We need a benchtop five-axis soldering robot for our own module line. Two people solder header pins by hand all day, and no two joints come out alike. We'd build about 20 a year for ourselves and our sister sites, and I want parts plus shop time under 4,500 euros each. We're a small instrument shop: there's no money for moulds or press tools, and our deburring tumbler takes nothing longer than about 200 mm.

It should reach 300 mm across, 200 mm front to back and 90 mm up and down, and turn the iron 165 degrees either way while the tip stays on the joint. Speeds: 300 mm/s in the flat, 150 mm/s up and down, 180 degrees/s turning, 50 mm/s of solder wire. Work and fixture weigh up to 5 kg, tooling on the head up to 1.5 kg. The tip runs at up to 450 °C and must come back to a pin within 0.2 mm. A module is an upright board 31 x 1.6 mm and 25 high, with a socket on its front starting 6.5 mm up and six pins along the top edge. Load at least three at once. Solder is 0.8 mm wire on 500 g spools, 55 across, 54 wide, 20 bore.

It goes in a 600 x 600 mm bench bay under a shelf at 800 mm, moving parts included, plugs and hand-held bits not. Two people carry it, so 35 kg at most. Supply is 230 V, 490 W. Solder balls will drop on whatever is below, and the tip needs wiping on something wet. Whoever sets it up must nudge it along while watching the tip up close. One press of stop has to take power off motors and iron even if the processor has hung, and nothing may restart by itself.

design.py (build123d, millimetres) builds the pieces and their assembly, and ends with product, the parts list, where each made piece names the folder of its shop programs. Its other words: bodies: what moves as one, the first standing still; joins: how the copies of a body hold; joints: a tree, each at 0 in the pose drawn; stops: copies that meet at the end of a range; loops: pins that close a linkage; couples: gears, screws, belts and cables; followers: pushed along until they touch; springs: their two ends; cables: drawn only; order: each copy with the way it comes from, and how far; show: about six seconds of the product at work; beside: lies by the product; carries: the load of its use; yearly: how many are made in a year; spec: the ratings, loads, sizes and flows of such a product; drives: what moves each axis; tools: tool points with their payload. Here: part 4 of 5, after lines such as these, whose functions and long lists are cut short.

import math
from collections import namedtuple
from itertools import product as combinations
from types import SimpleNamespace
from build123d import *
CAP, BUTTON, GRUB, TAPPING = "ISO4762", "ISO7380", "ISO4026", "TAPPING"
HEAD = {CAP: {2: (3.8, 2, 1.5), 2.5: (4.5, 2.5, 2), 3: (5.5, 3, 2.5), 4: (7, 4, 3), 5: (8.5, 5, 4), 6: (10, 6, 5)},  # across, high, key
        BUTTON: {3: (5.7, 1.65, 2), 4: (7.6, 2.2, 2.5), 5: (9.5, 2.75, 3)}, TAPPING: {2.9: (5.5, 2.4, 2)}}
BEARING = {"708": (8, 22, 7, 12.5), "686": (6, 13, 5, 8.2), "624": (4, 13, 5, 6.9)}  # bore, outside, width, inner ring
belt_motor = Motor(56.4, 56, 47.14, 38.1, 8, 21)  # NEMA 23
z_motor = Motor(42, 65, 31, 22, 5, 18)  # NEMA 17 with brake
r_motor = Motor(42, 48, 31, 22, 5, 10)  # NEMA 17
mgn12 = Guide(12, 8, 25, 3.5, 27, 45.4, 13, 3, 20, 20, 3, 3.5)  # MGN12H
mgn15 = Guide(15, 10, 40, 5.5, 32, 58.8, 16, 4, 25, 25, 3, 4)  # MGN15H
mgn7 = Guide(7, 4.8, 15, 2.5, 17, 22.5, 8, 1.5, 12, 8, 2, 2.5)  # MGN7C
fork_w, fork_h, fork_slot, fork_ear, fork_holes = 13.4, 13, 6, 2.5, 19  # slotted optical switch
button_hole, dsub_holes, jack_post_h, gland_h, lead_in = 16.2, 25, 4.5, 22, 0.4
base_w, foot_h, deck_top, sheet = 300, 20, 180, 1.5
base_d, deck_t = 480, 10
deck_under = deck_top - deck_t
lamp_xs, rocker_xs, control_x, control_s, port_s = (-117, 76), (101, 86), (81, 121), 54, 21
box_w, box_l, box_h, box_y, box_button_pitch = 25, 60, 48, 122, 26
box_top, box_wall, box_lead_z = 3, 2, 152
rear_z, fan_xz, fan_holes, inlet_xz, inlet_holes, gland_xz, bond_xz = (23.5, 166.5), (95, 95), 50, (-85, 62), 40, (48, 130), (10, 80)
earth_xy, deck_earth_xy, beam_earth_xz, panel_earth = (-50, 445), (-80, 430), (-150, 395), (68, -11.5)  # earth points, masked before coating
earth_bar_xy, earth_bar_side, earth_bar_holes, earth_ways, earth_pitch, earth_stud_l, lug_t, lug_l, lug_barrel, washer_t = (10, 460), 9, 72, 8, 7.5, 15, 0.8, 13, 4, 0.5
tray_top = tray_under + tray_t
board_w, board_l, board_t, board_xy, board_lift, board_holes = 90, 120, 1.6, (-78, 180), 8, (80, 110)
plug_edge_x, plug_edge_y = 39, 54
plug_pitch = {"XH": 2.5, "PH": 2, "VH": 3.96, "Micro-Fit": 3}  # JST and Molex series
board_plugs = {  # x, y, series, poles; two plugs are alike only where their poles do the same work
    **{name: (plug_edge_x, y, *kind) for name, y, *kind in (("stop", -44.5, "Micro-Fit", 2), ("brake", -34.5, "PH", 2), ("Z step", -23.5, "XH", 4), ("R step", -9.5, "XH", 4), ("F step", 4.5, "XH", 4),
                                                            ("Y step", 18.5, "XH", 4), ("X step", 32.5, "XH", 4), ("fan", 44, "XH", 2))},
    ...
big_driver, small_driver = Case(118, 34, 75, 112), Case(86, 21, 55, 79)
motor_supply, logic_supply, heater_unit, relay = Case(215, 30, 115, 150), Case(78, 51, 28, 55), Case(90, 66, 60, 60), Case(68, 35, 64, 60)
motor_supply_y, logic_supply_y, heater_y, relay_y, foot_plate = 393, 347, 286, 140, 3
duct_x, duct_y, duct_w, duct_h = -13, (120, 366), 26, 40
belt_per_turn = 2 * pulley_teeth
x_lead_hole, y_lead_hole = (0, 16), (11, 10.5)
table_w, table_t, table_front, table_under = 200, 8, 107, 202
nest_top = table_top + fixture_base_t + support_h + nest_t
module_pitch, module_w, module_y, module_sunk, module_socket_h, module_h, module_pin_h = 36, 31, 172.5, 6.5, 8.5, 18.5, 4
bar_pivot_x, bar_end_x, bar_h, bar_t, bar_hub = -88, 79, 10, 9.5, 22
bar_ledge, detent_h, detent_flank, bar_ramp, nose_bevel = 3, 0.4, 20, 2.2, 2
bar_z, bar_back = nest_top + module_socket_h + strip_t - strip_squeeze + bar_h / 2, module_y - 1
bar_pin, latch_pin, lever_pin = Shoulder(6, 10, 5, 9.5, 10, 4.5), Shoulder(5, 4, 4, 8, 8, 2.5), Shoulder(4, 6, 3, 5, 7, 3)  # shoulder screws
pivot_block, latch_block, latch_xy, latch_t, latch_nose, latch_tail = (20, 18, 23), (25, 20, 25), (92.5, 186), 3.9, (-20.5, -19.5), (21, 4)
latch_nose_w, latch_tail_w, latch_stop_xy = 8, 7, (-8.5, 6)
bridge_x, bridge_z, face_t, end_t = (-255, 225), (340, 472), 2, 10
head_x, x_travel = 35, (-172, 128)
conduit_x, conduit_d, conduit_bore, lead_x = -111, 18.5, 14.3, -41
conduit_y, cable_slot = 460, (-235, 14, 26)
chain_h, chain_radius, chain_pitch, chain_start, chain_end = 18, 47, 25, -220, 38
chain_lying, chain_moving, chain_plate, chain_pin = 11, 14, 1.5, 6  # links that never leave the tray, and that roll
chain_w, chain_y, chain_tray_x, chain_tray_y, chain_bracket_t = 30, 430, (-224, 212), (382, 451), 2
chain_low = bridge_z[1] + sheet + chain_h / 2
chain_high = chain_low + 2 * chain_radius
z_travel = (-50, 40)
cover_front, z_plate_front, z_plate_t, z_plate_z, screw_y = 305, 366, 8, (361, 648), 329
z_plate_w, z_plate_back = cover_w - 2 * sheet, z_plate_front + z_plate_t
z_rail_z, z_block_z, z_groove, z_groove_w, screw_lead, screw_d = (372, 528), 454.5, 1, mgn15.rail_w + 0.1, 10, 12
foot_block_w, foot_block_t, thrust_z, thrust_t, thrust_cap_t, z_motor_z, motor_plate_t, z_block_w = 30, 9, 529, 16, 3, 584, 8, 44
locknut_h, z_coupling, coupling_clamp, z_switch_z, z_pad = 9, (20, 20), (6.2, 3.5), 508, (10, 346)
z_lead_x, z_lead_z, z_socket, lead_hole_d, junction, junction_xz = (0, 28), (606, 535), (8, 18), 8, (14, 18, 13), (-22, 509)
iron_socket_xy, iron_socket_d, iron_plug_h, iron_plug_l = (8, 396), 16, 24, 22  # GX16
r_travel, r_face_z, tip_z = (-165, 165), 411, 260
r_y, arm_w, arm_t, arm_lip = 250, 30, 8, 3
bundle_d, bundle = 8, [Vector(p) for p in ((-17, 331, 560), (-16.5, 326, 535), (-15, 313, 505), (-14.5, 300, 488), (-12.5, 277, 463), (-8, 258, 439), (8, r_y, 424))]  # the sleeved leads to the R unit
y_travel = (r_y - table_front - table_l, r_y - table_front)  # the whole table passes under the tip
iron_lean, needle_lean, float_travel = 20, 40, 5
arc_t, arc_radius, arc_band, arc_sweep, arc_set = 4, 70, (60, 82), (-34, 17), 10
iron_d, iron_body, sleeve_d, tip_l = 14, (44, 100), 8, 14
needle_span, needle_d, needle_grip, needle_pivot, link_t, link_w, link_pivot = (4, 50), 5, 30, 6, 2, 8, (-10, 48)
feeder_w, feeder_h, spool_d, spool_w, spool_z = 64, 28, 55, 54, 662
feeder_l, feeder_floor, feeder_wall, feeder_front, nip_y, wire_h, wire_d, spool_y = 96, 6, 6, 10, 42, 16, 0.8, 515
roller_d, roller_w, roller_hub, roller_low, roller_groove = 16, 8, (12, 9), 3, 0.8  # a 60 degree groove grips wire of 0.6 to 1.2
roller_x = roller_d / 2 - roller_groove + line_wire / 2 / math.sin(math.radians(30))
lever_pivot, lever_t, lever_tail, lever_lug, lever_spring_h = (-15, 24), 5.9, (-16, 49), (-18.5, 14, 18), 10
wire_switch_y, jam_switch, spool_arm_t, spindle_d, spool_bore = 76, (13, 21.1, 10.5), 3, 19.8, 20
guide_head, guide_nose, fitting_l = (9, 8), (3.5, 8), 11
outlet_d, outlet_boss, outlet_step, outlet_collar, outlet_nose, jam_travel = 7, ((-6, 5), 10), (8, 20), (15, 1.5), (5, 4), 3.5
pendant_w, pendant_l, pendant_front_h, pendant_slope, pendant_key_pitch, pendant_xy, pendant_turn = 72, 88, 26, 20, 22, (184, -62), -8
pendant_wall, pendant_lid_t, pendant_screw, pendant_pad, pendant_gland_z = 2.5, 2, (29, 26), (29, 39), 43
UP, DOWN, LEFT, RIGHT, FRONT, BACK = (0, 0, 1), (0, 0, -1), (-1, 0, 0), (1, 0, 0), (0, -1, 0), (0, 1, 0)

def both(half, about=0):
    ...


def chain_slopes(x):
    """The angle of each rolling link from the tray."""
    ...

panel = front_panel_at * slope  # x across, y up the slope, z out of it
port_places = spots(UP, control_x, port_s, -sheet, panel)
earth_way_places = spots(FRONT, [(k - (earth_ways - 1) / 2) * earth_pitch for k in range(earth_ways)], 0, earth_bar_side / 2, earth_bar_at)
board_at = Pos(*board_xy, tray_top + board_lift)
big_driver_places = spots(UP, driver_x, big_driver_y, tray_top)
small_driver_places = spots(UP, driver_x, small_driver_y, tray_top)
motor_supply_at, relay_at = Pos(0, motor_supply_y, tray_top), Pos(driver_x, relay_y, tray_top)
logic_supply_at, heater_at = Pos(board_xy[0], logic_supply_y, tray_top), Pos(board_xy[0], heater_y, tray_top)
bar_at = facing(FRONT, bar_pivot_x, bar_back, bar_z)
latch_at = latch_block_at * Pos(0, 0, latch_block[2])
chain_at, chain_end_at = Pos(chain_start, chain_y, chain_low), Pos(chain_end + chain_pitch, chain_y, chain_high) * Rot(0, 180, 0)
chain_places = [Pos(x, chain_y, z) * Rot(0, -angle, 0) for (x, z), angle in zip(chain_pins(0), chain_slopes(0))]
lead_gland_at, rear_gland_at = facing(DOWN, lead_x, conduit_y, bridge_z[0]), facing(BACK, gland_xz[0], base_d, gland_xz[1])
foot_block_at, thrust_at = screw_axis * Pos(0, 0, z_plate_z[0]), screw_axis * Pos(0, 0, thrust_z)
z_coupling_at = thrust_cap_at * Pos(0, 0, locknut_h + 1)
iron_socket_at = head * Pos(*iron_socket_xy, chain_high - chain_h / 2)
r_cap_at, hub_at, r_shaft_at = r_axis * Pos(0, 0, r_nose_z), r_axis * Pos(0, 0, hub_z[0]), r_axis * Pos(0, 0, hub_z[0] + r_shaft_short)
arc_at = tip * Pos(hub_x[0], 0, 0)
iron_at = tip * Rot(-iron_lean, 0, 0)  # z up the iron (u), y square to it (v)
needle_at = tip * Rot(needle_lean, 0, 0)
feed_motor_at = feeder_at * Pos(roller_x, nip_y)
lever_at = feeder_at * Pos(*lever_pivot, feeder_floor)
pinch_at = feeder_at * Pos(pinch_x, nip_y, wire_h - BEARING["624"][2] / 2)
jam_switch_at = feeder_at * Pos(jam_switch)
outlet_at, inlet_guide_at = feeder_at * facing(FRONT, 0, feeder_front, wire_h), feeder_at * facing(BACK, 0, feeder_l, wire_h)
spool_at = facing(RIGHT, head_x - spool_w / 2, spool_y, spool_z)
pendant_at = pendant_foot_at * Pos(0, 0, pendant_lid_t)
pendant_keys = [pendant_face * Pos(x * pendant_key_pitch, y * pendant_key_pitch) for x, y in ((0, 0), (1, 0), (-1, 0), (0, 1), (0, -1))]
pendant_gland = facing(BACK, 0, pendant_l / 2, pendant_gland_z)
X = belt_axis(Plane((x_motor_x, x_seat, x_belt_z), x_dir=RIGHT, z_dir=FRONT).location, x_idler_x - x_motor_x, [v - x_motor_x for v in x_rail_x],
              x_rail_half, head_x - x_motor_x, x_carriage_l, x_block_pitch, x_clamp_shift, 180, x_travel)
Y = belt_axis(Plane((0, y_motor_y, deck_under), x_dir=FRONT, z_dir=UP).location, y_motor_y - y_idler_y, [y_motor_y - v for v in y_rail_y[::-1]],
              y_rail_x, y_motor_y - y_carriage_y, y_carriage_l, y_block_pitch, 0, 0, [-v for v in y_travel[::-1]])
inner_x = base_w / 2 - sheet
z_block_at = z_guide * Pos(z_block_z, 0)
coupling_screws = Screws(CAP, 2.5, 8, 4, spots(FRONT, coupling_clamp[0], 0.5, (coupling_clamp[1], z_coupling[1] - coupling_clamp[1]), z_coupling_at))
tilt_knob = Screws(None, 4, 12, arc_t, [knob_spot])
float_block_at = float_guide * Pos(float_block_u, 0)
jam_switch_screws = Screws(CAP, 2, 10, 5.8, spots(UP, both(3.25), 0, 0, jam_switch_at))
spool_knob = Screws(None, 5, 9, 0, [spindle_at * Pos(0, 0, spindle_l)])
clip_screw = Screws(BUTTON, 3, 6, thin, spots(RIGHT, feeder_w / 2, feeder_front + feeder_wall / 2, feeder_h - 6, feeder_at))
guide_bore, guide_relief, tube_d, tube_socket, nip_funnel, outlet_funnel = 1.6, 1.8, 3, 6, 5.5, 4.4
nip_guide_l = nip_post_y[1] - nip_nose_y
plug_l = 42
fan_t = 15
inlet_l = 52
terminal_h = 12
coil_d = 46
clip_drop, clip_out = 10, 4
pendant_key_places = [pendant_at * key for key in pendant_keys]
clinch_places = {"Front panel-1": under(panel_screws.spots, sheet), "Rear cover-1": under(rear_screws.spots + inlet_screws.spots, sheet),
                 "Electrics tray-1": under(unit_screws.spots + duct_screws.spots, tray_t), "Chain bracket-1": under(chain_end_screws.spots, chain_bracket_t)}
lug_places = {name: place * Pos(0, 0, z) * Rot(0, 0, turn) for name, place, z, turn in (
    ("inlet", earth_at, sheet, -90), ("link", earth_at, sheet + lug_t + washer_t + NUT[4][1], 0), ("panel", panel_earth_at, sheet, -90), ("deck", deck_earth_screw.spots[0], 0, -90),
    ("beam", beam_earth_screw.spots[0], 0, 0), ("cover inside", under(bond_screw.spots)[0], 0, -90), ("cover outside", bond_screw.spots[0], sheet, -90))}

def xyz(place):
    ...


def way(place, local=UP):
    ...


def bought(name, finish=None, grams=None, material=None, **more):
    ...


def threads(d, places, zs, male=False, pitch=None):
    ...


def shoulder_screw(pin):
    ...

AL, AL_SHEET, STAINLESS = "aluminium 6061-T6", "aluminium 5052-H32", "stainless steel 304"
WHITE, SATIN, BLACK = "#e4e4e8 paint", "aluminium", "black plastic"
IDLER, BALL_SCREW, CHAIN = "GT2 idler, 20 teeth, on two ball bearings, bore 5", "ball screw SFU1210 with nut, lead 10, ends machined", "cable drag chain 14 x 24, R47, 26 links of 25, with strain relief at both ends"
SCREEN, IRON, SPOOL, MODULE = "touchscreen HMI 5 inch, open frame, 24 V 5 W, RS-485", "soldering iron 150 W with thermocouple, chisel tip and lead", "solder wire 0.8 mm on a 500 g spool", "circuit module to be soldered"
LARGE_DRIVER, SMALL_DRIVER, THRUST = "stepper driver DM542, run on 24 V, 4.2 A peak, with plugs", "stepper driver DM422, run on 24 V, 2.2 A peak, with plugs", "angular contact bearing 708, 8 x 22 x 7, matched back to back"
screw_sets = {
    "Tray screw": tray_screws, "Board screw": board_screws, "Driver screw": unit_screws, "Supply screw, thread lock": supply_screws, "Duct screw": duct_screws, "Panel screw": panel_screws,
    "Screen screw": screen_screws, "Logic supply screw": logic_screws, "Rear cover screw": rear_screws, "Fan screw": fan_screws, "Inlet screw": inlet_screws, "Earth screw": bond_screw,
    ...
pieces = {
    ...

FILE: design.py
    "Ball nut": bought(BALL_SCREW, "steel", 125, "bearing steel 100Cr6"),
    "Z locknut": bought("bearing locknut M8 x 1 with collar", "blackened steel", 5, "steel", threads=threads(8, [Pos()], (0, locknut_h), pitch=1)),
    "Z coupling": bought("clamp beam coupling 20 x 20, bores 6 and 5", "aluminium", 14, "aluminium", threads=threads(coupling_screws.d, [z_coupling_at.inverse() * p for p in coupling_screws.spots], (0, -6))),
    "R coupling": bought("clamp beam coupling 16 x 16, bores 5 and 5", "aluminium", 7, "aluminium"),

    **{f"{name} {ring} ring": bought(THRUST, "steel", grams, "bearing steel 100Cr6") for name in ("Z thrust bearing", "R bearing") for ring, grams in (("outer", 8), ("inner", 4))},
    **{f"{name} {ring} ring": bought(f"BEARING {number}") for name, number in (("Z foot bearing", 686), ("Pinch bearing", 624)) for ring in ("outer", "inner")},
    "Tilt knob": bought("knurled thumb screw M4 x 12", "blackened steel", 8, "steel", threads=threads(tilt_knob.d, [Pos()], (0, -tilt_knob.length), True)),
    "Spool knob": bought("knurled thumb screw M5 x 9", BLACK, 8, "steel", threads=threads(5, [Pos()], (0, -spool_knob.length), True)),
    "Lever shoulder screw": shoulder_screw(lever_pin), "Bar screw": shoulder_screw(bar_pin), "Latch screw": shoulder_screw(latch_pin),
    "Soldering iron": bought(IRON, "#6a665c paint", 55, STAINLESS), "Iron tip": bought(IRON, "chrome", 3, "copper"),
    "Wire needle": bought("solder feed needle for 0.8 mm wire, with a grip for 3 mm tube", "stainless steel", 5, STAINLESS),
    "Solder spool": bought(SPOOL, "#1e8a5a plastic", 18, "PS"), "Solder wire coil": bought(SPOOL, "tin", 500, "tin"),
    "Cable clip": bought("P-clip 5 mm", BLACK, 1, "PA6"),
    "Work module": bought(MODULE, "#1c6a48 plastic", 3, prop=True), "Work module socket": bought(MODULE, "steel", 2, prop=True), "Work module header": bought(MODULE, BLACK, 1, prop=True),
    **{name: bought(f"{s.kind} {'' if s.kind == TAPPING else 'M'}{s.d:g}x{s.length:g}") for name, s in screw_sets.items()},
}


def some(name, *numbers):
    return [f"{name}-{k}" for k in numbers]


def first(name, count):
    return some(name, *range(1, count + 1))


def every(*names):
    """All copies of sets of screws, and the only copy of other pieces."""
    return [copy for name in names for copy in first(name, len(screw_sets[name].spots) if name in screw_sets else 1)]


def carried(n, k):
    """What rides on belt axis n, which has copy k of the shared pieces."""
    return first(f"{n} rail block", 4) + every(*[f"{n} {name}" for name in ("carriage", "carriage screw", "belt clamp screw", "bracket screw", "flag screw")]) + [f"{name}-{k}" for name in ("Belt bracket", "Belt clamp plate", "Home flag")]


clinch_hosts = [host for host, places in clinch_places.items() for _ in places]
clinch_nuts = {host: [f"Clinch nut-{k + 1}" for k, own in enumerate(clinch_hosts) if own == host] for host in clinch_places}
work_modules = [[f"{name}-{k}" for name in ("Work module", "Work module socket", "Work module header")] for k in range(1, 5)]
chain_bodies = [f"chain {k + 1}" for k in range(chain_moving)]
chain_copies = [f"Chain {('inner', 'outer')[k % 2]} link-{k // 2 + 1}" for k in range(chain_moving)]
bodies = {
    "frame": [],
    "table": carried("Y", 2) + first("Fixture support", 2) + sum(work_modules, []) + every(
        "Table", "Table screw", "Fixture base", "Fixture screw", "Fixture nest", "Nest screw", "Pivot block", "Latch block", "Stand screw", "Board rest", "Board rest screw", "Bar screw", "Latch screw", "Latch stop screw", "Latch block screw"),
    "bar": every("Hold-down bar", "Bar strip"), "latch": every("Latch"),
    **{body: [copy] for body, copy in zip(chain_bodies, chain_copies)},
    "head": carried("X", 1) + clinch_nuts["Chain bracket-1"] + ["Home switch-3", "Cable tie-1"] + some("Stop pad", 3, 4, 5, 6) + first("Z thrust bearing outer ring", 2) + every(
        "Chain end", "Chain end screw", "Chain bracket", "Chain bracket screw", "Iron socket", "Iron socket nut", "Iron plug", "Z plate", "Head screw", "Z rail", "Z rail screw", "Z foot block", "Z foot bearing outer ring", "Z bearing block",
        "Z bearing cap", "Z bearing cap screw", "Z motor plate", "Z bracket screw", "Z motor", "Z motor screw", "Z switch screw", "Head terminal block", "Head terminal screw", "Z cover", "Z cover screw", "Feeder body", "Feeder screw", "Feed motor",
        "Feed motor screw", "Lever shoulder screw", "Pinch spring", "Pressure screw", "Wire sensor", "Wire sensor screw", "Wire guide", "Nip guide", "Jam spring", "Jam switch", "Jam switch screw", "Spool arm", "Spool arm screw", "Spool spindle",
        "Spindle screw", "Spool knob", "Cable clip", "Clip screw"),
    "slide": ["Home switch-4", "R stop pin-1"] + some("Cable tie", 2, 3, 4) + first("R bearing outer ring", 2) + every(
        "Z rail block", "Z slide", "Z slide screw", "Ball nut", "Ball nut screw", "Z flag", "Z flag screw", "R arm", "R arm screw", "R housing", "R housing screw", "R bearing cap", "R cap screw",
        "R motor", "R motor end shield", "R motor screw", "R switch screw"),
    "wrist": ["R stop pin-2"] + first("Arc pin", 2) + first("R bearing inner ring", 2) + every(
        "R shaft", "R coupling", "R motor shaft", "R spacer", "R hub", "Hub clamp screw", "Tilt arc", "R flag", "Arc screw"),
    "tilt": first("Tilt pin", 2) + every("Tilt block", "Tilt knob", "Float rail", "Float rail screw", "Float spring", "Float stop screw"),
    # the needle is aimed at its link's slot and two clamp screws; here it stays as set
    "iron": every("Float rail block", "Iron holder", "Iron holder screw", "Soldering iron", "Iron tip", "Iron clamp screw", "Needle link", "Needle clamp", "Needle link screw", "Wire needle", "Needle set screw"),
    "x rotor": ["Belt motor shaft-1", "Belt pulley-1", "X pulley screw-1"], "x idler": ["Idler pulley-1"],
    "y rotor": ["Belt motor shaft-2", "Belt pulley-2", "Y pulley screw-1"], "y idler": ["Idler pulley-2"],
    "z rotor": first("Z thrust bearing inner ring", 2) + every("Ball screw", "Z foot bearing inner ring", "Z locknut", "Z coupling", "Z coupling screw", "Z motor shaft"),
    "feed roller": every("Feed motor shaft", "Feed roller", "Roller set screw"),
    "pinch lever": every("Pinch lever", "Pinch bearing inner ring", "Pinch screw"),
    "pinch wheel": every("Pinch bearing outer ring"),
    "outlet": every("Outlet guide", "Tube fitting"), "jam lever": every("Jam switch lever"),
    "spool": every("Solder spool", "Solder wire coil"),
}


def joined(how, to, *copies):
    return [[copy, to, how] for copy in copies]


joins = [
    *joined("press", "Base shell-1", *first("Deck clinch nut", 4), *first("Tray standoff", 4), *some("Earth stud", 1, 3, 4)), *joined("snap", "Base shell-1", *first("Grommet", 2)),
    *[join for host, nuts in clinch_nuts.items() for join in joined("press", host, *nuts)], ["Earth stud-2", "Front panel-1", "press"], ["Bar strip-1", "Hold-down bar-1", "glue"],
    *joined("press", "Electrics tray-1", *first("Board standoff", 4)), *joined("press", "Cap strip-1", *first("Cap stud", 2)), ["Nip guide-1", "Feeder body-1", "press"],
    ["Sponge-1", "Sponge tray-1", "rests"], ["Mains rocker switch-1", "Front panel-1", "snap"], ["Emergency stop backing-1", "Front panel-1", "glue"], ["Power lamp-1", "Screen surround-1", "glue"],
    ["Pendant plug-1", "Port socket-2", "press"],  # pushed on, and locked by its two thumbscrews in the jack posts
    *joined("press", "Column-1", *some("Column dowel", 1, 2, 5, 6)), *joined("press", "Column-2", *some("Column dowel", 3, 4, 7, 8)),
    ["Jack pin-1", "Beam-1", "press"], ["Jack pin-2", "Y channel-1", "press"], ["R stop pin-1", "R bearing cap-1", "press"], ["R stop pin-2", "R hub-1", "press"],
    *joined("press", "R hub-1", *first("Arc pin", 2)), *joined("press", "Tilt block-1", *first("Tilt pin", 2)),
    *joined("clamp", "Z coupling-1", "Ball screw-1", "Z motor shaft-1"), *joined("clamp", "R coupling-1", "R shaft-1", "R motor shaft-1"),
    ["R hub-1", "R shaft-1", "clamp"], ["Iron holder-1", "Soldering iron-1", "clamp"], ["Z foot bearing inner ring-1", "Ball screw-1", "press"],
    *joined("glue", "Right end plate-1", *first("Stop pad", 2)), *joined("glue", "Z bearing block-1", *some("Stop pad", 3, 4)), *joined("glue", "Z foot block-1", *some("Stop pad", 5, 6)),
    *joined("glue", "Pendant lid-1", *first("Pendant pad", 4)),
]


def joint(name, kind, on, moves, place, axis=UP, **more):
    return {"name": name, "type": kind, "on": on, "moves": moves, "at": xyz(place), "axis": way(place, axis), **more}


def swing_to(point, half_width):
    """The angle from +x at which the side of an arm meets a point."""
    return math.degrees(math.atan2(point[1], point[0]) - math.asin(half_width / math.hypot(*point))) % 360


def chain_bends(x):
    """How far each pin of the chain is bent, with the head moved by x."""
    slopes = chain_slopes(x)
    return [b - a for a, b in zip([0, *slopes], slopes)]


def head_at(x):
    """The joint values of the head and of the chain that rolls with it."""
    return {"x": x, **{name: round(bend - rest, 3) for name, bend, rest in zip(chain_bodies, chain_bends(x), chain_rest)}}


chain_rest, chain_swing = chain_bends(0), math.ceil(math.degrees(2 * math.asin(chain_pitch / 2 / chain_radius)))
lever_swing = round(swing_to((lever_lug[0] - lever_pivot[0], lever_tail[1] + lever_lug[1] / 2 - lever_pivot[1]), lever_pivot[0] - lever_tail[0]) - 90, 1)
bar_swing = round(swing_to((-table_w / 2 - bar_pivot_x, nest_top - bar_z), bar_h / 2), 1)
bar_dip = round(math.degrees(detent_h / (latch_xy[0] + latch_nose[0] - bar_pivot_x)), 2)
latch_swing = round(swing_to(latch_stop_xy, (latch_tail_w + HEAD[CAP][3][0]) / 2) - swing_to(latch_tail, 0), 1)
joints = [
    # the controller lifts the iron before the table moves, and lowers it fully only beside the fixture
    joint("y", "slide", "frame", "table", Y.carriage * Pos(0, 0, mgn12.rail_h), LEFT, range=y_travel, after={"z": z_travel[1]}),
    joint("x", "slide", "frame", "head", X.carriage * Pos(0, 0, mgn12.rail_h), RIGHT, range=x_travel),
    joint("z", "slide", "head", "slide", z_block_at * Pos(0, 0, mgn15.rail_h), RIGHT, range=z_travel, after=head_at(x_travel[1])),
    joint("r", "hinge", "slide", "wrist", r_cap_at * Pos(0, 0, BEARING["708"][2]), range=r_travel),
    joint("feed", "hinge", "head", "feed roller", feed_motor_at * Pos(0, 0, wire_h)),  # anticlockwise from above, it drives the wire toward the needle
    joint("tilt", "hinge", "wrist", "tilt", arc_at, RIGHT, range=[-arc_set, arc_set], holds_by=["Tilt knob-1", "Tilt arc-1"]),  # two pins in a slot that is centred on the tip
    joint("float", "slide", "tilt", "iron", float_block_at * Pos(0, 0, mgn7.rail_h), RIGHT, range=[0, float_travel]),
    joint("x motor", "hinge", "frame", "x rotor", X.frame), joint("x idler", "hinge", "frame", "x idler", X.idler),
    joint("y motor", "hinge", "frame", "y rotor", Y.frame), joint("y idler", "hinge", "frame", "y idler", Y.idler),
    joint("z motor", "hinge", "head", "z rotor", thrust_at),
    joint("pinch lever", "hinge", "head", "pinch lever", lever_at, range=[0, lever_swing]),
    joint("pinch wheel", "hinge", "pinch lever", "pinch wheel", pinch_at),
    joint("jam", "slide", "head", "outlet", outlet_at * Pos(0, 0, -outlet_boss[1] / 2), range=[0, jam_travel]),
    joint("jam lever", "hinge", "head", "jam lever", jam_switch_at * Pos(6, 5, 3), range=[0, 14.5]),
    joint("spool", "hinge", "head", "spool", spool_at),
    joint("latch", "hinge", "table", "latch", latch_at * Pos(0, 0, latch_t / 2), range=[0, latch_swing], after={"bar": -bar_dip}),  # it stays behind the ramp's crest until the bar dips into its strip
    joint("bar", "hinge", "table", "bar", bar_at * Pos(0, 0, bar_t / 2), range=[-bar_dip, bar_swing], after={"latch": latch_swing},
          holds_by=["Hold-down bar-1", "Latch-1"]),  # shut, its squeezed strip presses it up against the latch; open, it lies past centre on the nest's edge
    *[joint(name, "hinge", on, name, place, FRONT, range=[-round(rest, 3), chain_swing - round(rest, 3)], limp=True) for name, on, place, rest in zip(chain_bodies, ["frame", *chain_bodies], chain_places, chain_rest)],
]
loops = [{"between": [chain_bodies[-1], "head"], "at": xyz(chain_end_at), "axis": FRONT}]
couples = [
    # each motor drives its carriage, through the belt's clamp or the ball nut; here the rotors follow the carriages
    {"follows": "x motor", "drive": "x", "ratio": -360 / belt_per_turn, "between": ["Belt pulley-1", "Belt bracket-1"], "belt": "X belt-1"},
    {"follows": "x idler", "drive": "x motor", "between": ["Idler pulley-1", "Belt pulley-1"], "belt": "X belt-1"},
    {"follows": "y motor", "drive": "y", "ratio": 360 / belt_per_turn, "between": ["Belt pulley-2", "Belt bracket-2"], "belt": "Y belt-1"},
    {"follows": "y idler", "drive": "y motor", "between": ["Idler pulley-2", "Belt pulley-2"], "belt": "Y belt-1"},
    {"follows": "z motor", "drive": "z", "ratio": -360 / screw_lead, "between": ["Ball screw-1", "Ball nut-1"], "unit": True},
    # the wire lies between roller and wheel and holds them 0.4 apart; here they touch
    {"follows": "pinch wheel", "drive": "feed", "between": ["Pinch bearing outer ring-1", "Feed roller-1"], "friction": True},
]


def put(copies, side=None, travel=40):
    copies = [copies] if isinstance(copies, str) else copies
    return {"put": copies, **({"from": list(side), "travel": travel} if side else {})}


def drive(name, *numbers):
    """Screws go in along their axes, those of one direction in one step."""
    screws, steps = screw_sets[name], {}
    for k in numbers or range(1, len(screws.spots) + 1):
        steps.setdefault(tuple(way(screws.spots[k - 1])), []).append(f"{name}-{k}")
    return [put(copies, side, screws.length + 12) for side, copies in steps.items()]


def pushed(steps, copies, shift):
    """The same steps with rail blocks pushed out of the way."""
    return [{**step, "aside": {copy: list(shift) for copy in copies}} if copies else step for step in steps]


def group(name, side, travel, *steps):
    """Built aside, then put in as one."""
    return [{"group": name, "steps": list(steps)}, put("@" + name, side, travel)]


def pressed_in(host):
    """The clinch nuts of a sheet piece, those of one direction in one step."""
    ways = [tuple(way(place)) for place in clinch_places[host]]
    return [put([nut for nut, own in zip(clinch_nuts[host], ways) if own == side], side, 10) for side in dict.fromkeys(ways)]


def earthed(lug, k, side):
    return [put(copy, side, earth_stud_l) for copy in (f"Earth lug-{lug}", f"Earth lock washer-{k}", f"Earth nut-{k}")]


def bearing(name, k, side, travel=20):
    return put([f"{name} outer ring-{k}", f"{name} inner ring-{k}"], side, travel)


def belt_unit(n, k, a, buffers):
    out, behind, blocks, away = way(a.frame), way(a.frame, DOWN), first(f"{n} rail block", 4), way(a.frame, (-130, 0, 0))
    covered = [i + 1 for i, spot in enumerate(a.rail_screws.spots) if abs((a.carriage.inverse() * spot).position.X) < 65]
    free = [i + 1 for i in range(len(a.rail_screws.spots)) if i + 1 not in covered]
    return [put(f"Jack pin-{k}", behind),
            *[put([f"{n} rail-{r}", *some(f"{n} rail block", r, r + 2)], out, 60) for r in (1, 2)], *drive(f"{n} rail screw", *free), *pushed(drive(f"{n} rail screw", *covered), blocks, away),
            *group(f"{n} motor", behind, 90, put([f"Belt motor-{k}", f"Belt motor shaft-{k}"]), put(f"Belt pulley-{k}", out), *drive(f"{n} pulley screw")), *drive(f"{n} motor screw"),
            put(f"Tensioner-{k}", behind, 80), *drive(f"{n} tensioner screw"), *drive("Jack screw", k),
            put([f"Idler bearing-{k}", f"Idler pulley-{k}"], out, 60), *drive("Idler screw", k),
            {"put": [f"{n} belt-1"], "in_place": "wound"},  # an endless belt, laid over both pulleys and drawn tight by the jack screw
            put(f"Belt bracket-{k}", out, 60), put(f"Belt clamp plate-{k}", out, 60), *pushed(drive(f"{n} belt clamp screw"), blocks if a is X else [], away),
            put(f"Home switch-{k}", out, 60), *drive(f"{n} switch screw"), put(buffers, out, 60),
            *group(f"{n} carriage", out, 60, put(f"{n} carriage-1"), put(f"Home flag-{k}", way(a.flag, RIGHT)), *drive(f"{n} flag screw")),
            *drive(f"{n} carriage screw"), *drive(f"{n} bracket screw")]


panel_out, panel_in, up_iron = way(panel), way(panel, DOWN), way(iron_at)
order = [
    put("Base shell-1"), put(first("Deck clinch nut", 4), DOWN, 15), put(first("Tray standoff", 4) + some("Earth stud", 1, 3, 4), DOWN),
    *earthed(1, 1, UP), *earthed(2, 2, UP), put("Earth bar-1", UP), put(some("Earth lock washer", 5, 6), UP), put(some("Earth nut", 5, 6), UP),
    put("Grommet-1", RIGHT, 10), put("Grommet-2", LEFT, 10),
    put(first("Foot", 4), DOWN), put(first("Foot nut", 4), UP),
    *group("electrics", UP, 200, put("Electrics tray-1"), put(first("Board standoff", 4) + clinch_nuts["Electrics tray-1"], DOWN),
           put(every("Motor supply", "Logic supply", "Heater controller"), UP, 130), *drive("Supply screw, thread lock"), *drive("Logic supply screw"),
           *[put([f"{kind} stepper driver-{k}", f"{kind} driver plug-{k}"], UP, 130) for kind, count in (("Large", 2), ("Small", 3)) for k in range(1, count + 1)],
           put("Stop relay-1", UP, 130), *drive("Driver screw"), put("Wiring duct-1", UP, 130), *drive("Duct screw"), put("Motion board-1", UP, 130), *drive("Board screw")),
    *drive("Tray screw"),
    *group("right buttons", RIGHT, 40, put("Button box-1"), put(some("Side button nut", 1, 2), LEFT), put(some("Side button", 1, 2), UP)),
    *group("left buttons", LEFT, 40, put("Button box-2"), put(some("Side button nut", 3, 4), RIGHT), put(some("Side button", 3, 4), UP)), *drive("Box screw"),
    *group("deck", UP, 100, put("Deck-1"), put("Earth lug-4", DOWN), put("Earth lock washer-7", DOWN), *drive("Deck earth screw"),
           *group("cap", UP, 40, put("Cap strip-1"), put(first("Cap stud", 2), UP)), put(first("Cap nut", 2), DOWN),
           *group("Y unit", DOWN, 60, put("Y channel-1"), *belt_unit("Y", 2, Y, some("Stop buffer", 2, 3))[:-4]), *drive("Channel screw"), *belt_unit("Y", 2, Y, [])[-4:],
           *[step for k in (1, 2) for step in group(f"column {k}", UP, 40, put(f"Column-{k}"), put(some("Column dowel", 2 * k - 1, 2 * k), DOWN), put(some("Column dowel", 2 * k + 3, 2 * k + 4), UP))],
           *drive("Column foot screw"), put("Sponge tray-1", UP), *drive("Sponge tray screw")),
    *drive("Deck screw"), put(first("Y end block", 2), UP), *drive("Y end block screw"), put("Y cover-1", UP), *drive("Y cover screw"),
    put("Table-1", UP), *drive("Table screw"), put("Conduit fitting-1", UP), put("Conduit-1", UP),
    *group("X unit", UP, 60, put("Beam-1"), put("Beam bottom plate-1", DOWN), put("Beam top plate-1", UP), *drive("Beam plate screw"),
           put("Earth lug-5", BACK, 80), put("Earth lock washer-8", BACK, 80), *drive("Beam earth screw"), *belt_unit("X", 1, X, ["Stop buffer-1"]), put(["Conduit fitting-2", "Cable gland-2"], DOWN)), *drive("Column top screw"),
    put("Left end plate-1", LEFT), *group("right end", RIGHT, 40, put("Right end plate-1"), put(first("Stop pad", 2), LEFT)), *drive("End plate screw"),
    put(every("Lower face strip", "Middle face strip", "Upper face strip"), FRONT), *drive("Face screw"), put("Beam cover-1", BACK), *drive("Beam cover screw"),
    put("Chain tray-1", UP), *drive("Chain tray screw"), put(every("Cable chain", "Chain end") + chain_copies, UP), *drive("Chain screw"),
    *group("Z unit", FRONT, 100, put("Z plate-1"), put(every("Z rail", "Z rail block"), FRONT), *pushed(drive("Z rail screw", 1, 2), ["Z rail block-1"], (0, 0, 35)), *pushed(drive("Z rail screw", 3, 4), ["Z rail block-1"], (0, 0, -35)),
           put("Z slide-1", FRONT), *drive("Z slide screw"),
           put(every("Ball screw", "Ball nut"), UP, 300), *drive("Ball nut screw"),
           *group("screw foot", DOWN, 40, put("Z foot block-1"), bearing("Z foot bearing", 1, UP), put(some("Stop pad", 5, 6), UP)), *drive("Z bracket screw", 1, 2),
           *group("screw head", UP, 130, put("Z bearing block-1"), bearing("Z thrust bearing", 1, UP), bearing("Z thrust bearing", 2, UP), put("Z bearing cap-1", UP),
                  *drive("Z bearing cap screw"), put(some("Stop pad", 3, 4), DOWN)),
           *drive("Z bracket screw", 3, 5), put("Z locknut-1", UP), put("Z coupling-1", UP),
           *group("Z drive", UP, 90, put(every("Z motor", "Z motor shaft")), put("Z motor plate-1", DOWN), *drive("Z motor screw")), *drive("Z bracket screw", 4, 6), *drive("Z coupling screw"),
           put("Home switch-3", FRONT, 70), *drive("Z switch screw"),
           *group("chain bracket", BACK, 40, put("Chain bracket-1"), *pressed_in("Chain bracket-1")), *drive("Chain bracket screw"),
           put("Iron socket-1", UP), put("Iron socket nut-1", DOWN, 15), put("Iron plug-1", UP, 12), put("Head terminal block-1", BACK), *drive("Head terminal screw")),
    *drive("Head screw"), *drive("Chain end screw"), put("Z flag-1", RIGHT), *drive("Z flag screw"),
    *group("R unit", FRONT, 60, put("R housing-1"), bearing("R bearing", 2, DOWN), bearing("R bearing", 1, DOWN),
           *group("R cap", DOWN, 30, put("R bearing cap-1"), put("R stop pin-1", DOWN)), *drive("R cap screw"), put("R shaft-1", UP, 60), put("R coupling-1", UP),
           put("Home switch-4", DOWN), *drive("R switch screw"), put("R arm-1", BACK), *drive("R housing screw")),
    *drive("R arm screw"), put(every("R motor", "R motor end shield", "R motor shaft"), UP), *drive("R motor screw"), put("R spacer-1", DOWN),
    *group("hub", DOWN, 25, put("R hub-1"), put("R stop pin-2", UP), put(first("Arc pin", 2), LEFT)), *drive("Hub clamp screw"),
    *group("iron mount", LEFT, 40, put("Tilt block-1"), put(first("Tilt pin", 2), LEFT), put(every("Float rail", "Float rail block"), way(iron_at, BACK)), *pushed(drive("Float rail screw"), ["Float rail block-1"], way(iron_at, (0, 0, 3.5))),
           put("Iron holder-1", way(iron_at, BACK)), *drive("Iron holder screw"), put("Float spring-1", way(iron_at, BACK)), *drive("Float stop screw"),
           put(every("Soldering iron", "Iron tip"), up_iron, 100), *drive("Iron clamp screw"), put("Needle link-1", RIGHT), *drive("Needle link screw", 1),
           *group("needle", LEFT, 30, put("Needle clamp-1"), put("Wire needle-1", way(needle_at)), *drive("Needle set screw")), *drive("Needle link screw", 2),
           put("Tilt arc-1", LEFT), put("Tilt knob-1", LEFT)),
    put("R flag-1", BACK), *drive("Arc screw"),
    *group("feeder", UP, 60, put("Feeder body-1"), {"group": "outlet", "steps": [put("Outlet guide-1"), put("Jam spring-1", FRONT)]},
           {"put": ["@outlet"], "path": [[0, outlet_boss[1] + 1, 0], [0, 0, 40]]}, put("Tube fitting-1", FRONT), {"put": ["Nip guide-1"], "path": [[0, nip_guide_l + 1, 0], [0, 0, 40]]},
           put(every("Feed motor", "Feed motor shaft"), DOWN), *drive("Feed motor screw"), put("Feed roller-1", UP), *drive("Roller set screw"),
           put("Wire sensor-1", UP), *drive("Wire sensor screw"), put(every("Jam switch", "Jam switch lever"), UP), *drive("Jam switch screw"),
           *group("lever", UP, 40, put("Pinch lever-1"), bearing("Pinch bearing", 1, UP), *drive("Pinch screw")), put("Lever shoulder screw-1", UP),
           put("Pinch spring-1", LEFT), *drive("Pressure screw"), put("Wire guide-1", BACK),
           put("Spool arm-1", LEFT), *drive("Spool arm screw"), put("Spool spindle-1", RIGHT), *drive("Spindle screw"), put("Cable clip-1", RIGHT), *drive("Clip screw")),
    *drive("Feeder screw"), put(every("Solder spool", "Solder wire coil"), RIGHT, 80), put("Spool knob-1", RIGHT), put("Z cover-1", FRONT, 90), *drive("Z cover screw"),
    {"put": first("Cable tie", 4), "in_place": "tied"},
    *group("fixture", UP, 30, put("Fixture nest-1"), put(every("Pivot block", "Latch block", "Board rest"), UP), *drive("Stand screw"), *drive("Board rest screw"),
           put(first("Fixture support", 2), DOWN), put("Fixture base-1", DOWN),
           *drive("Nest screw"), *[put(module, UP) for module in work_modules], *group("bar", UP, 30, put("Hold-down bar-1"), put("Bar strip-1", DOWN)), put("Bar screw-1", FRONT),
           put("Latch-1", UP), put("Latch screw-1", UP), *drive("Latch stop screw"), *drive("Latch block screw")),
    *drive("Fixture screw"), put("Sponge-1", UP), put("Dross dish-1", FRONT, 100),
    # the base is closed when all leads are on their terminals
    *group("front", FRONT, 100, put("Front panel-1"), *pressed_in("Front panel-1"), put("Earth stud-2", LEFT), *earthed(3, 3, RIGHT),
           *group("surround", panel_out, 40, put("Screen surround-1"), put("Power lamp-1", panel_in)),
           put(every("Touchscreen", "Touchscreen display"), panel_in), *drive("Screen screw"), put("Emergency stop backing-1", panel_out), put(every("Mains rocker switch", "Start button", "Emergency stop button"), panel_out),
           put(first("Panel button nut", 2), panel_in), put(first("Port socket", 2), panel_in), put(first("Port jack post", 4), panel_out)),
    *drive("Panel screw"),
    *group("rear", BACK, 80, put("Rear cover-1"), *pressed_in("Rear cover-1"), put("Fan-1", FRONT), *drive("Fan screw"), put(first("Fan nut", 4), FRONT), put("Mains inlet-1", BACK, 70), *drive("Inlet screw"),
           put("Cable gland-1", BACK), put("Gland nut-1", FRONT), put("Earth lug-7", BACK), *drive("Earth screw"), *earthed(6, 4, FRONT)),
    *drive("Rear cover screw"),
    *group("pendant", UP, 80, put("Pendant case-1"), put("Gland nut-2", DOWN, 60), put("Cable gland-3", way(pendant_at, BACK)), put(first("Pendant button nut", 5), DOWN, 60),
           put(first("Pendant button", 5), way(pendant_key_places[0])), put("Pendant lid-1", DOWN), *drive("Pendant screw"), put(first("Pendant pad", 4), DOWN)),
    put("Pendant plug-1", panel_out),
]


def laid(body, d, *corners):
    """Straight runs between corners, each turned at a little over three diameters' radius."""
    points = [Vector(p) for p in corners]
    runs = [(b - a).normalized() for a, b in zip(points, points[1:])]
    stations = [(points[0], runs[0])]
    for corner, a, b in zip(points[1:], runs, runs[1:]):
        reach = bend_radius(d) * math.tan(math.radians(a.get_angle(b)) / 2)
        stations += [(corner - a * reach, a), (corner + b * reach, b)]
    stations.append((points[-1], runs[-1]))
    apart = [s for s, following in zip(stations, stations[1:]) if (following[0] - s[0]).length > 0.5] + stations[-1:]
    return [[body, [round(v, 2) for v in p], [round(v, 4) for v in heading]] for p, heading in apart]


def bend_radius(d):
    return 3.2 * d


def hung(start, end, *legs):
    """A free loop with its headings at start and end. Each leg is a body and the points that move with it."""
    stations = [(body, Vector(p)) for body, *points in legs for p in points]
    runs = [(b - a).normalized() for (_, a), (_, b) in zip(stations, stations[1:])]
    headings = [Vector(start), *[a + b for a, b in zip(runs, runs[1:])], Vector(end)]
    return [[body, [round(v, 2) for v in p], [round(v, 4) for v in heading.normalized()]] for (body, p), heading in zip(stations, headings)]


def cable(d, finish, through):
    return {"d": d, "finish": finish, "through": through}


def wire(d, finish, *corners, body="frame"):
    return cable(d, finish, laid(body, d, *corners))


def at_height(point, z):
    return (point[0], point[1], z)


def arch(a, b, z):
    """From one upright terminal over to another."""
    return [a, at_height(a, z), at_height(b, z), b]


def into_duct(a, z, lane):
    """From an upright terminal up to z, and down into the duct; lane is (across, up) in it."""
    x, low = duct_x + 5.4 * (lane[0] - 1.5), tray_top + 8 + 5.4 * lane[1]
    return [a, at_height(a, z), (x, a[1], z), (x, a[1], low)]


def ducted(a, za, b, zb, lane):
    return into_duct(a, za, lane) + into_duct(b, zb, lane)[::-1]


def plug(name, pole=None):
    """The middle of a plug on the board, or one of its poles."""
    x, y, series, poles = board_plugs[name]
    along = plug_pitch[series] * (pole - (poles + 1) / 2) if pole else 0
    return tuple(xyz(board_at * (Pos(x + along, y, board_t) if y == -plug_edge_y else Pos(x, y + math.copysign(1, x) * along, board_t))))


def driver_terminal(axis, x):
    case, place = dict(zip("ZRFYX", [(small_driver, p) for p in small_driver_places] + [(big_driver, p) for p in big_driver_places]))[axis]
    return tuple(xyz(place * Pos(x, 6 - case.w / 2, case.h + terminal_h)))


def supply_terminal(case, place, y):
    return tuple(xyz(place * Pos(7 - case.l / 2, y, 0.6 * case.h)))


def relay_terminal(x, y):
    return tuple(xyz(relay_at * Pos(x, y, relay.h)))


def behind_panel(x, s, depth, lead_out):
    """A terminal behind the front panel, and the first corner of its lead."""
    return [tuple(xyz(panel * Pos(x, s, -z))) for z in (depth, depth + lead_out)]


def from_panel(start, end, z):
    """From behind the front panel, back at height z, and down onto an upright terminal."""
    return [*start, (start[1][0], start[1][1] + 24, z), at_height(end, z), end]


def from_lug(name, lead_out):
    """The mouth of an earth lug's barrel, and the first corner of its lead."""
    return [tuple(xyz(lug_places[name] * Pos(lug_l + x, 0, lug_barrel / 2))) for x in (0, lead_out)]


def from_bar(k, z):
    """Out of way k of the earth bar, and up to z."""
    start, corner = [tuple(xyz(earth_way_places[k] * Pos(0, 0, out))) for out in (0, 20)]
    return [start, corner, at_height(corner, z)]


def up_conduit(k):
    """Place k of five round the conduit's wall, under the deck."""
    return (conduit_x + 4.4 * math.cos(math.radians(72 * k + 252)), conduit_y + 4.4 * math.sin(math.radians(72 * k + 252)), conduit_entry)


def to_head(d, start, place, lane, *on_head):
    """From the base up the conduit, over the X motor, out of the beam and through the chain, where it lies in one of five lanes."""
    foot, y, shelf, turn_x = up_conduit(place), chain_y + 4.7 * lane, bridge_z[1] - 22, cable_slot[0] - 1
    fixed = laid("frame", d, *start, (foot[0], start[-1][1], conduit_entry), foot, at_height(foot, shelf), (conduit_x - 45, y, shelf), (turn_x, y, shelf), (turn_x, y, chain_low), (chain_start + 20, y, chain_low))
    bend = [[body, xyz(place * Pos(chain_pitch / 2, y - chain_y)), way(place, RIGHT)] for body, place in zip(chain_bodies, chain_places)]
    return fixed + bend + laid("head", d, (chain_end, y, chain_high), *[(x, y if across is None else across, z) for x, across, z in on_head])


def motor_lead(axis, lane, y):
    """From a driver along the duct, and up at y."""
    down = into_duct(driver_terminal(axis, 22), 118, lane)
    return [*down, (down[-1][0], y, down[-1][2]), (down[-1][0], y, conduit_entry)]


def button_leads(side, name, z):
    """The two buttons of a side box, through the shell's wall."""
    x, end = side * (base_w + box_w) / 2, plug(name)
    return [wire(2, GREY, (x, box_y + way_y * (box_button_pitch / 2 - 0.4), deck_top - 28), (x, box_y + 2 * way_y, deck_top - 28), (side * (inner_x - 12), box_y + 2 * way_y, box_lead_z),
                 (side * (inner_x - 12), box_y + 2 * way_y + 30, z), at_height(end, z), end) for way_y in (-1, 1)]


def key_lead(key, side, pole):
    """A core of the pendant's cable, round the rear key and along the lid to a key's terminal."""
    end, back, x = (key * Pos(3 * pole, 0, -30)).position, pendant_l / 2 - 10.5, 11 * side + 0.5 * pole
    corners = [(0, back + 4, pendant_gland_z), (0, back, pendant_gland_z), (x, back + 3, pendant_gland_z), (x, back + 3, 1.5), (end.X, end.Y, 1.5), end]
    return wire(1, RED if pole > 0 else BLACK_CORE, *[xyz(pendant_at * Pos(p)) for p in corners])


def feeder_lead(d, finish, dx, ahead, end):
    """From the head's terminal block up the feeder's left side, and down onto a sensor."""
    side, over = head_x - feeder_w / 2 - 2, z_plate_z[1] + feeder_h - 1
    return wire(d, finish, (junction_x + dx, junction_back - 1, junction_z + junction[1] / 2), (junction_x + dx, 400, 545), (side, 400, 600), (side, end[1] - ahead, 640), (side, end[1] - ahead, over), at_height(end, over), end, body="head")


MAINS, MOTOR, BLACK_CORE, GREY, RED, EARTH = "#5a4030 rubber", "black rubber", "#181818 rubber", "#8c8c90 rubber", "#b02020 rubber", "#9cb828 rubber"
conduit_entry, inlet_back, junction_back = 153, base_d - inlet_l, z_plate_back + junction[2]
rocker_leads = [behind_panel(rocker_xs[0] + dx, rocker_xs[1], 19, lead_out) for dx, lead_out in ((0, 46), (-3, 32), (3, 36))]
x_socket, y_socket = xyz(X.motor * Pos(belt_motor.side / 2 + 6, 0, -35)), xyz(Y.motor * Pos(0, belt_motor.side / 2 + 6, -35))
gland_end, rear_gland_end = xyz(lead_gland_at * Pos(0, 0, gland_h)), xyz(rear_gland_at * Pos(0, 0, gland_h))
wire_z, feeder_back, clip_eye = z_plate_z[1] + wire_h, z_plate_front + feeder_l, xyz(clip_screw.spots[0] * Pos(0, -clip_drop, clip_out))
iron_tail, socket_foot, plug_end = iron_at * Pos(0, 0, iron_body[1]), xyz(iron_socket_at * Pos(0, 0, -12)), xyz(iron_socket_at * Pos(iron_plug_l, 0, iron_plug_h))
junction_x, junction_z = head_x + junction_xz[0], junction_xz[1]
heater_run = to_head(4.5, [*arch(supply_terminal(heater_unit, heater_at, 8), (-78, 335, 0), 112)[:3], (-78, 335, conduit_entry)], 2, 2,
                     (21, None, chain_high), (21, None, 528), at_height(socket_foot, 528), socket_foot)

# Rails: 230 V, 2.2 A: inlet (fuse 4 A, filter) > two-pole rocker > logic supply, and poles 1 and 2 of the stop relay > motor supply and heater controller.
#   24 V motors, 10.4 A: motor supply > pole 3 of the stop relay (2.5 mm2) > five drivers, each by its own leads of 1 mm2 (8 A with all motors at their peak).
#   24 V logic, 1.1 A: logic supply > motion board (fuse 1.5 A; 5 V and 3.3 V made there) > touchscreen, fan, sensors, stop circuit: 0.75 A. One lead ties both minus poles.
# Motors, 0.25 mm2 for 1.5 A (X and Y 0.5 for 2.8 A): X < large driver 2, outside lead; Y < large driver 1; Z < small driver 1, chain lane 1;
#   R < small driver 2, lane 2, head terminal, sleeved bundle; feed < small driver 3, lane 4. Each driver < its step plug on the board.
# Z brake < board's brake plug, two more cores of the Z motor's cable. No encoders: X and Y home switches > their own plugs;
#   Z and R home switches, wire sensor and jam switch > head terminal > lane 3 > head plug. Fan < fan plug.
# Heater, thermocouple and tip earth < iron's plug on the head < lane 5 < heater controller, which reports to the board by RS-485, as the touchscreen does.
# Board plugs: VH (10 A) for the 24 V inlet, latched Micro-Fit (5 A) for the stop circuit, XH (3 A) where pole 1 feeds a unit, PH (2 A) for buttons, RS-485 and brake.
# Stop circuit: 24 V > stop button > start button, with pole 4 of the relay across it > relay coil and Z brake. Stop thus takes the power off drivers and heater
#   and shuts the brake without the processor, and nothing starts again until start is pressed. The stop button's second contact goes to the panel plug,
#   and the drivers' rail to the relay plug, so that the board shuts the brake when that rail fails.
# Earth: the inlet's lead lies alone under the first nut of the shell's stud, and a link under the second leads to the earth bar. The bar has one way each for
#   both supplies, heater controller, front panel, deck and rear cover; from there a lead goes to the beam. The board's crimped plugs are left off
cables = [
    # mains and earth
    wire(5, MAINS, (inlet_xz[0], inlet_back, 66), (inlet_xz[0], 412, 66), (-134, 412, 66), (-134, rocker_leads[0][1][1], 66), at_height(rocker_leads[0][1], 66), *rocker_leads[0][::-1]),
    wire(5, MAINS, *rocker_leads[1], (-142, *rocker_leads[1][1][1:]), (-142, logic_supply_y - 18, rocker_leads[1][1][2]), *arch((0, 0, 0), supply_terminal(logic_supply, logic_supply_at, -18), rocker_leads[1][1][2])[2:]),
    wire(5, MAINS, *rocker_leads[2], at_height(relay_terminal(20, -10), 122), relay_terminal(20, -10)),
    wire(5, MAINS, *ducted(relay_terminal(-20, -10), 114, supply_terminal(heater_unit, heater_at, -24), 110, (0, 0))),
    wire(5, MAINS, *arch(supply_terminal(motor_supply, motor_supply_at, -10), (-132, motor_supply_y - 10, 0), 124)[:3], (-132, 340, 124), *ducted((-60, 340, 0), 124, relay_terminal(-20, 8), 114, (1, 0))[2:]),
    wire(3, EARTH, *from_lug("inlet", 15), (inlet_xz[0] + 8, *from_lug("inlet", 15)[1][1:]), (inlet_xz[0] + 8, 417, 52), (inlet_xz[0] + 8, inlet_back, 52)),
    wire(3, EARTH, *from_lug("link", earth_way_places[0].position.X - earth_xy[0] - lug_l), from_bar(0, 0)[0]),
    wire(3, EARTH, *from_bar(1, 98), (7 - motor_supply.l / 2, 430, 98), *arch((7 - motor_supply.l / 2, 430, 98), supply_terminal(motor_supply, motor_supply_at, 11), 120)[1:]),
    wire(3, EARTH, *from_bar(2, 92), (-136, 420, 92), (-136, heater_y + 24, 92), *arch((0, 0, 0), supply_terminal(heater_unit, heater_at, 24), 92)[2:]),
    wire(3, EARTH, *from_bar(3, 86), (-141, 424, 86), (-141, logic_supply_y + 2, 86), *arch((0, 0, 0), supply_terminal(logic_supply, logic_supply_at, 2), 86)[2:]),
    wire(3, EARTH, *from_bar(4, 82), (-127, 416, 82), (-127, 100, 82), *from_lug("panel", 12)[::-1]),
    wire(3, EARTH, *from_bar(5, 102), at_height(from_lug("deck", 12)[1], 102), *from_lug("deck", 12)[::-1]),
    wire(3, EARTH, *from_bar(6, bond_xz[1] - lug_l - 16), *from_lug("cover inside", 16)[::-1]),

    cable(2, "#303430 rubber", laid("frame", 2, *from_lug("beam", lead_x + 2.5 - beam_earth_xz[0] - lug_l), (lead_x + 2.5, conduit_y, 395), (lead_x + 2.5, conduit_y, gland_end[2] + 2))
          + hung(DOWN, DOWN, ("frame", (lead_x + 2.5, conduit_y, gland_end[2] - 2), (-33, 492, 279), (-21.5, 520, 251), (-3, 520, 218), (3, 516, 190), (9, 490, 130), *from_lug("cover outside", 10)[::-1]))),
    # 24 V
    wire(4, RED, *arch(supply_terminal(motor_supply, motor_supply_at, -5), (7 - motor_supply.l / 2, 356, 0), 150)[:3], *arch((0, 0, 0), relay_terminal(-6, 10), 150)[2:]),
    *[wire(2.5, RED, *arch(relay_terminal(6 + 3 * k, 10), driver_terminal(axis, 4.5 * k - 5), z)) for k, (axis, z) in enumerate(zip("ZRFYX", range(122, 142, 4)))],
    *[wire(2.5, BLACK_CORE, *arch(supply_terminal(motor_supply, motor_supply_at, 1.5 * k - 1), (7 - motor_supply.l / 2, 362, 0), z)[:3], *arch((0, 0, 0), driver_terminal(axis, 4.5 * k - 9), z)[2:])
      for k, (axis, z) in enumerate(zip("ZRFYX", range(128, 148, 4)))],
    wire(2, BLACK_CORE, *arch(supply_terminal(motor_supply, motor_supply_at, 7), supply_terminal(logic_supply, logic_supply_at, 10), 110)),
    wire(3, RED, *arch(supply_terminal(logic_supply, logic_supply_at, 16), (-132, logic_supply_y + 16, 0), 76)[:3], (-132, plug("24 V")[1] + 24, 76), at_height(plug("24 V"), 76), plug("24 V")),
    # board to drivers, relay, fan and heater controller
    *[wire(3, GREY, *arch(plug(f"{axis} step"), driver_terminal(axis, -26), 112 + 4 * k)) for k, axis in enumerate("ZR")],
    *[wire(3, GREY, *ducted(plug(f"{axis} step"), 84, driver_terminal(axis, -26), z, (k + 1, 1))) for k, (axis, z) in enumerate(zip("FYX", (110, 130, 130)))],
    wire(3, GREY, *arch(plug("brake"), driver_terminal("Z", 29), 128)),
    wire(2.5, RED, *from_panel(behind_panel(control_x[1] - 2, control_s, 30, 12), plug("stop"), 90)),
    wire(2.5, GREY, *from_panel(behind_panel(control_x[1] + 2, control_s, 30, 12), plug("panel", 5), 87)),
    wire(2.5, RED, *from_panel(behind_panel(control_x[0] + 3, control_s, 30, 12), relay_terminal(8, -10), 106)),
    wire(3.5, GREY, *arch(plug("relay"), relay_terminal(-6, -10), 124)),
    *[wire(1.5, finish, *(down := into_duct(plug("fan", pole), 84, (3, 2 + pole / 3))), (down[-1][0], 372, down[-1][2]), (x, 372, down[-1][2]), (x, 440, down[-1][2]), (x, 440, 84), (x, base_d - sheet - fan_t, 84))
      for pole, x, finish in ((1, fan_xz[0] + 29, RED), (2, fan_xz[0] + 27.4, BLACK_CORE))],
    wire(3, GREY, *arch(plug("heater"), supply_terminal(heater_unit, heater_at, -10), 102)),
    # panel and side buttons
    wire(4, GREY, *from_panel(behind_panel(-80, 45, 29.5, 16), plug("screen"), 80)),
    wire(3, GREY, *from_panel(behind_panel(control_x[0] - 1, control_s, 30, 12), plug("panel", 1), 84)),
    *[wire(1.2, finish, *from_panel(behind_panel(lamp_xs[0] + dx, lamp_xs[1], 1, 30), plug("panel", pole), 96 + 2 * dx)) for dx, pole, finish in ((-1, 3, RED), (1, 7, BLACK_CORE))],
    wire(3, GREY, *from_panel(behind_panel(control_x[0], port_s, 13.5, 24), plug("service"), 56)),
    wire(3, GREY, *from_panel(behind_panel(control_x[1], port_s, 13.5, 34), plug("pendant"), 60)),
    *button_leads(1, "right buttons", 143), *button_leads(-1, "left buttons", 143),
    cable(4, "#b8b8b8 rubber", hung(way(panel), way(pendant_at, FRONT), ("frame", xyz(port_places[1] * Pos(0, 0, plug_l)), (126, -48, 78), (135, -58, 56), (141, -48, 26), (141, -26, 4), (130, 0, 2), (109, 14, 2),
                                                                         (101, 32, 2), (113, 47, 2), (137, 52, 2), (160, 67, 4), (184, 84, 22), (202, 72, 44), xyz(pendant_at * pendant_gland * Pos(0, 0, gland_h)), xyz(pendant_at * pendant_gland * Pos(0, 0, -7))))),
    *[key_lead(key, side, pole) for key, side in zip(pendant_keys, (1, 1, -1, -1, -1)) for pole in (-1, 1)],
    # Y axis
    wire(5, MOTOR, y_socket, (122, *y_socket[1:]), (122, 400, 138), (122, driver_terminal("Y", 0)[1], 138), *arch(y_socket, driver_terminal("Y", 22), 138)[2:]),
    wire(2.5, GREY, xyz(Y.switch * Pos(1, fork_w / 2, 11)), xyz(Y.switch * Pos(*y_lead_hole, 11)), xyz(Y.switch * Pos(*y_lead_hole, -30)), at_height(plug("Y home"), deck_under - 30), plug("Y home")),
    # X axis
    cable(5, MOTOR, laid("frame", 5, x_socket, (lead_x - 1, *x_socket[1:]), (lead_x - 1, conduit_y, 365), (lead_x - 1, conduit_y, gland_end[2] + 2))
          + hung(DOWN, FRONT, ("frame", (lead_x - 1, conduit_y, gland_end[2] - 2), (-36.5, 492, 278), (-25, 520, 251), (-3, 524, 221), (22, 530, 193), (43, 534, 158), (gland_xz[0], rear_gland_end[1] + 4, gland_xz[1])))
          + laid("frame", 5, rear_gland_end, (gland_xz[0], 455, gland_xz[1]), (130, 455, gland_xz[1]), (130, 400, 145), (130, driver_terminal("X", 0)[1], 145), *arch(x_socket, driver_terminal("X", 22), 145)[2:])),
    wire(2.5, GREY, *arch(plug("X home"), (conduit_x, 300, 0), conduit_entry - 8)[:3], (conduit_x, 360, conduit_entry), (conduit_x, conduit_y, conduit_entry), (conduit_x, conduit_y, 366),
         (-160, 445, 366), xyz(X.switch * Pos(*x_lead_hole, -33)), xyz(X.switch * Pos(*x_lead_hole, 10)), xyz(X.switch * Pos(0, fork_w / 2, 10))),
    # through the chain to the head
    cable(4.5, MOTOR, to_head(4.5, motor_lead("Z", (0, 2), 345), 0, -2, (4, None, chain_high), (4, None, z_lead_z[0]), (head_x, None, z_lead_z[0]), (head_x, screw_y + 25.5, z_lead_z[0]), (head_x, screw_y + 25.5, z_motor_z + z_motor.length / 2 + z_socket[0]))),
    cable(4.5, MOTOR, to_head(4.5, motor_lead("R", (1, 2), 350), 4, -1, (junction_x + 3, None, chain_high), (junction_x + 3, None, junction_z + 5), (junction_x + 3, junction_back, junction_z + 5))),
    cable(4.5, GREY, to_head(4.5, [*arch(plug("head"), (-70, 325, 0), 120)[:3], (-70, 325, conduit_entry)], 1, 0, (junction_x - 3, None, chain_high), (junction_x - 3, None, junction_z - 1), (junction_x - 3, junction_back, junction_z - 1))),
    cable(4.5, MOTOR, to_head(4.5, motor_lead("F", (2, 2), 355), 3, 1, (10, None, chain_high), (10, None, 624), (head_x + roller_x - 8, None, 624))),
    cable(4.5, MOTOR, heater_run),
    # on the head; the iron's lead leaves its tail to the right, clear of the ball screw and its foot block
    cable(4.5, MOTOR, laid("head", 4.5, plug_end, (plug_end[0] + 15, *plug_end[1:]), (plug_end[0] + 15, 404, 630), (clip_eye[0], 404, clip_eye[2]), (clip_eye[0], clip_eye[1] + 4, clip_eye[2]))
          + hung(FRONT, way(iron_at, DOWN), ("head", (clip_eye[0], clip_eye[1] - 6, clip_eye[2]), (79, 343, 652), (87, 298, 626), (96, 236, 586), (115, 194, 539)),
                 ("slide", (123, 189, 497), (114, 214, 455), (94, 258, 425), (73, 286, 411), (55, 296, 396)), ("iron", xyz(iron_tail * Pos(4, 0, 18)), xyz(iron_tail)))),
    cable(bundle_d, "#8488a4 rubber", laid("head", bundle_d, (junction_x - 2, junction_back - 2.5, junction_z + junction[1] / 2), (-5, 390, 592), (-18, 335, 592), bundle[0])[:-1]
          + hung(DOWN, (1, 0, -0.6), ("head", *bundle[:2]), ("slide", *bundle[2:]))),
    wire(2.5, GREY, (head_x - r_motor.side / 2 - 3, r_y - 8, r_face_z + 9), (head_x - r_motor.side / 2 - 3, r_y - 22, r_face_z + 9), (2, r_y - 22, r_face_z - 21), (2.8, r_y - 3, r_face_z - 21), body="slide"),
    wire(2.5, GREY, (junction_x + junction[0] / 2, junction_back - 3, junction_z), (head_x + z_lead_x[1], junction_back - 3, junction_z), (head_x + z_lead_x[1], junction_back - 3, z_lead_z[1]),
         (head_x + z_lead_x[1], z_plate_front - 8, z_lead_z[1]), (head_x + z_lead_x[1], z_plate_front - 8, z_switch_z + 3), body="head"),
    feeder_lead(2.5, GREY, 5, 12, (head_x - 5, z_plate_front + wire_switch_y, z_plate_z[1] + feeder_floor + fork_h)),
    *[feeder_lead(1.2, finish, dx, 0, xyz(jam_switch_at * Pos(x, 4, jam_switch_screws.grip))) for finish, dx, x in ((RED, 3, 0), (BLACK_CORE, 1, 5.6))],
    # solder wire, and its lined tube; the wire is left out of the tube
    cable(wire_d, "tin", hung((0, -1, -0.3), FRONT, ("head", (head_x, spool_y - 7, spool_z + coil_d / 2 - 0.6), (head_x, feeder_back + 24, wire_z + 3), (head_x, feeder_back + 9, wire_z))) + laid("head", wire_d, (head_x, feeder_back + 8, wire_z), xyz(outlet_at * Pos(0, 0, 1)))),
    cable(tube_d, "#c8c8d0 plastic", hung(FRONT, way(needle_at, DOWN), ("outlet", xyz(outlet_at * Pos(0, 0, 2)), xyz(outlet_at * Pos(0, 0, fitting_l + 2))), ("head", (head_x + 3, 342, 666), (62, 312, 671), (106, 300, 665), (136, 300, 632), (150, 300, 588), (143, 300, 557),
                                                                        (114, 298, 541), (75, 292, 543), (29, 290, 556), (-5, 288, 562), (-23, 277, 545)),
                                          ("slide", (-22, 266, 503), (-14, 248, 449), (-21, 226, 396), (-10, 216, 369)),
                                          ("iron", (20, 208, 351), (38, 202, 332), xyz(needle_at * Pos(0, 0, needle_span[1] + 10)), xyz(needle_at * Pos(0, 0, needle_span[1] - 3))))),
]


def over_pin(module, pin=0):
    """The joint values that bring the tip to a header pin of the work."""
    return {"x": (module - 1.5) * module_pitch + pin - head_x, "y": r_y - module_y - 2}


def solder(feed):
    """Down onto the pin, a millimetre more against the float spring while the wire is fed, and up."""
    touch = nest_top + module_h + module_pin_h + 0.2 - tip_z
    return [{"move": {"z": touch}, "seconds": 0.3}, {"move": {"z": touch - math.cos(math.radians(iron_lean)), "float": 1, "feed": feed, "spool": feed * roller_d / coil_d}, "seconds": 0.4},
            {"move": {"z": z_travel[1], "float": 0}, "seconds": 0.3}]


def rolled(moves):
    """The same moves, those of the head in short steps so that the chain keeps up with it."""
    now, steps = dict.fromkeys(("x", "y", "r"), 0), []
    for step in moves:
        count = math.ceil(abs(step["move"].get("x", now["x"]) - now["x"]) / 3)
        for k in range(1, count + 1):
            pose = {name: now[name] + (value - now[name]) * k / count for name, value in step["move"].items()}
            steps.append({"move": {**pose, **head_at(pose["x"])}, "seconds": step["seconds"] / count, "steady": True})
        steps += [] if count else [step]
        now.update(step["move"])
    return steps


product = {
    "name": "Benchtop five-axis soldering robot",
    "yearly": 20,
    "pieces": pieces, "bodies": bodies, "joins": joins, "joints": joints, "loops": loops, "couples": couples,
    "stops": [{"joint": "float", "at": 0, "between": ["Iron holder-1", "Tilt block-1"]}, {"joint": "float", "at": float_travel, "between": ["Iron holder-1", "Float stop screw-1"]},
              {"joint": "pinch lever", "at": 0, "between": ["Pinch bearing outer ring-1", "Feed roller-1"]}, {"joint": "pinch lever", "at": lever_swing, "between": ["Pinch lever-1", "Feeder body-1"]},
              {"joint": "jam", "at": 0, "between": ["Tube fitting-1", "Feeder body-1"]}, {"joint": "jam", "at": jam_travel, "between": ["Outlet guide-1", "Feeder body-1"]},
              *[{"joint": "tilt", "at": end, "between": [pin, "Tilt arc-1"]} for end, pin in zip(both(arc_set), some("Tilt pin", 2, 1))],
              {"joint": "latch", "at": 0, "between": ["Latch-1", "Hold-down bar-1"]}, {"joint": "latch", "at": latch_swing, "between": ["Latch-1", "Latch stop screw-1"]},
              {"joint": "bar", "at": -bar_dip, "between": ["Bar strip-1", "Work module socket-4"]}, {"joint": "bar", "at": bar_swing, "between": ["Hold-down bar-1", "Fixture nest-1"]}],
    "followers": [{"joint": "jam lever", "between": ["Jam switch lever-1", "Outlet guide-1"], "toward": -1}],
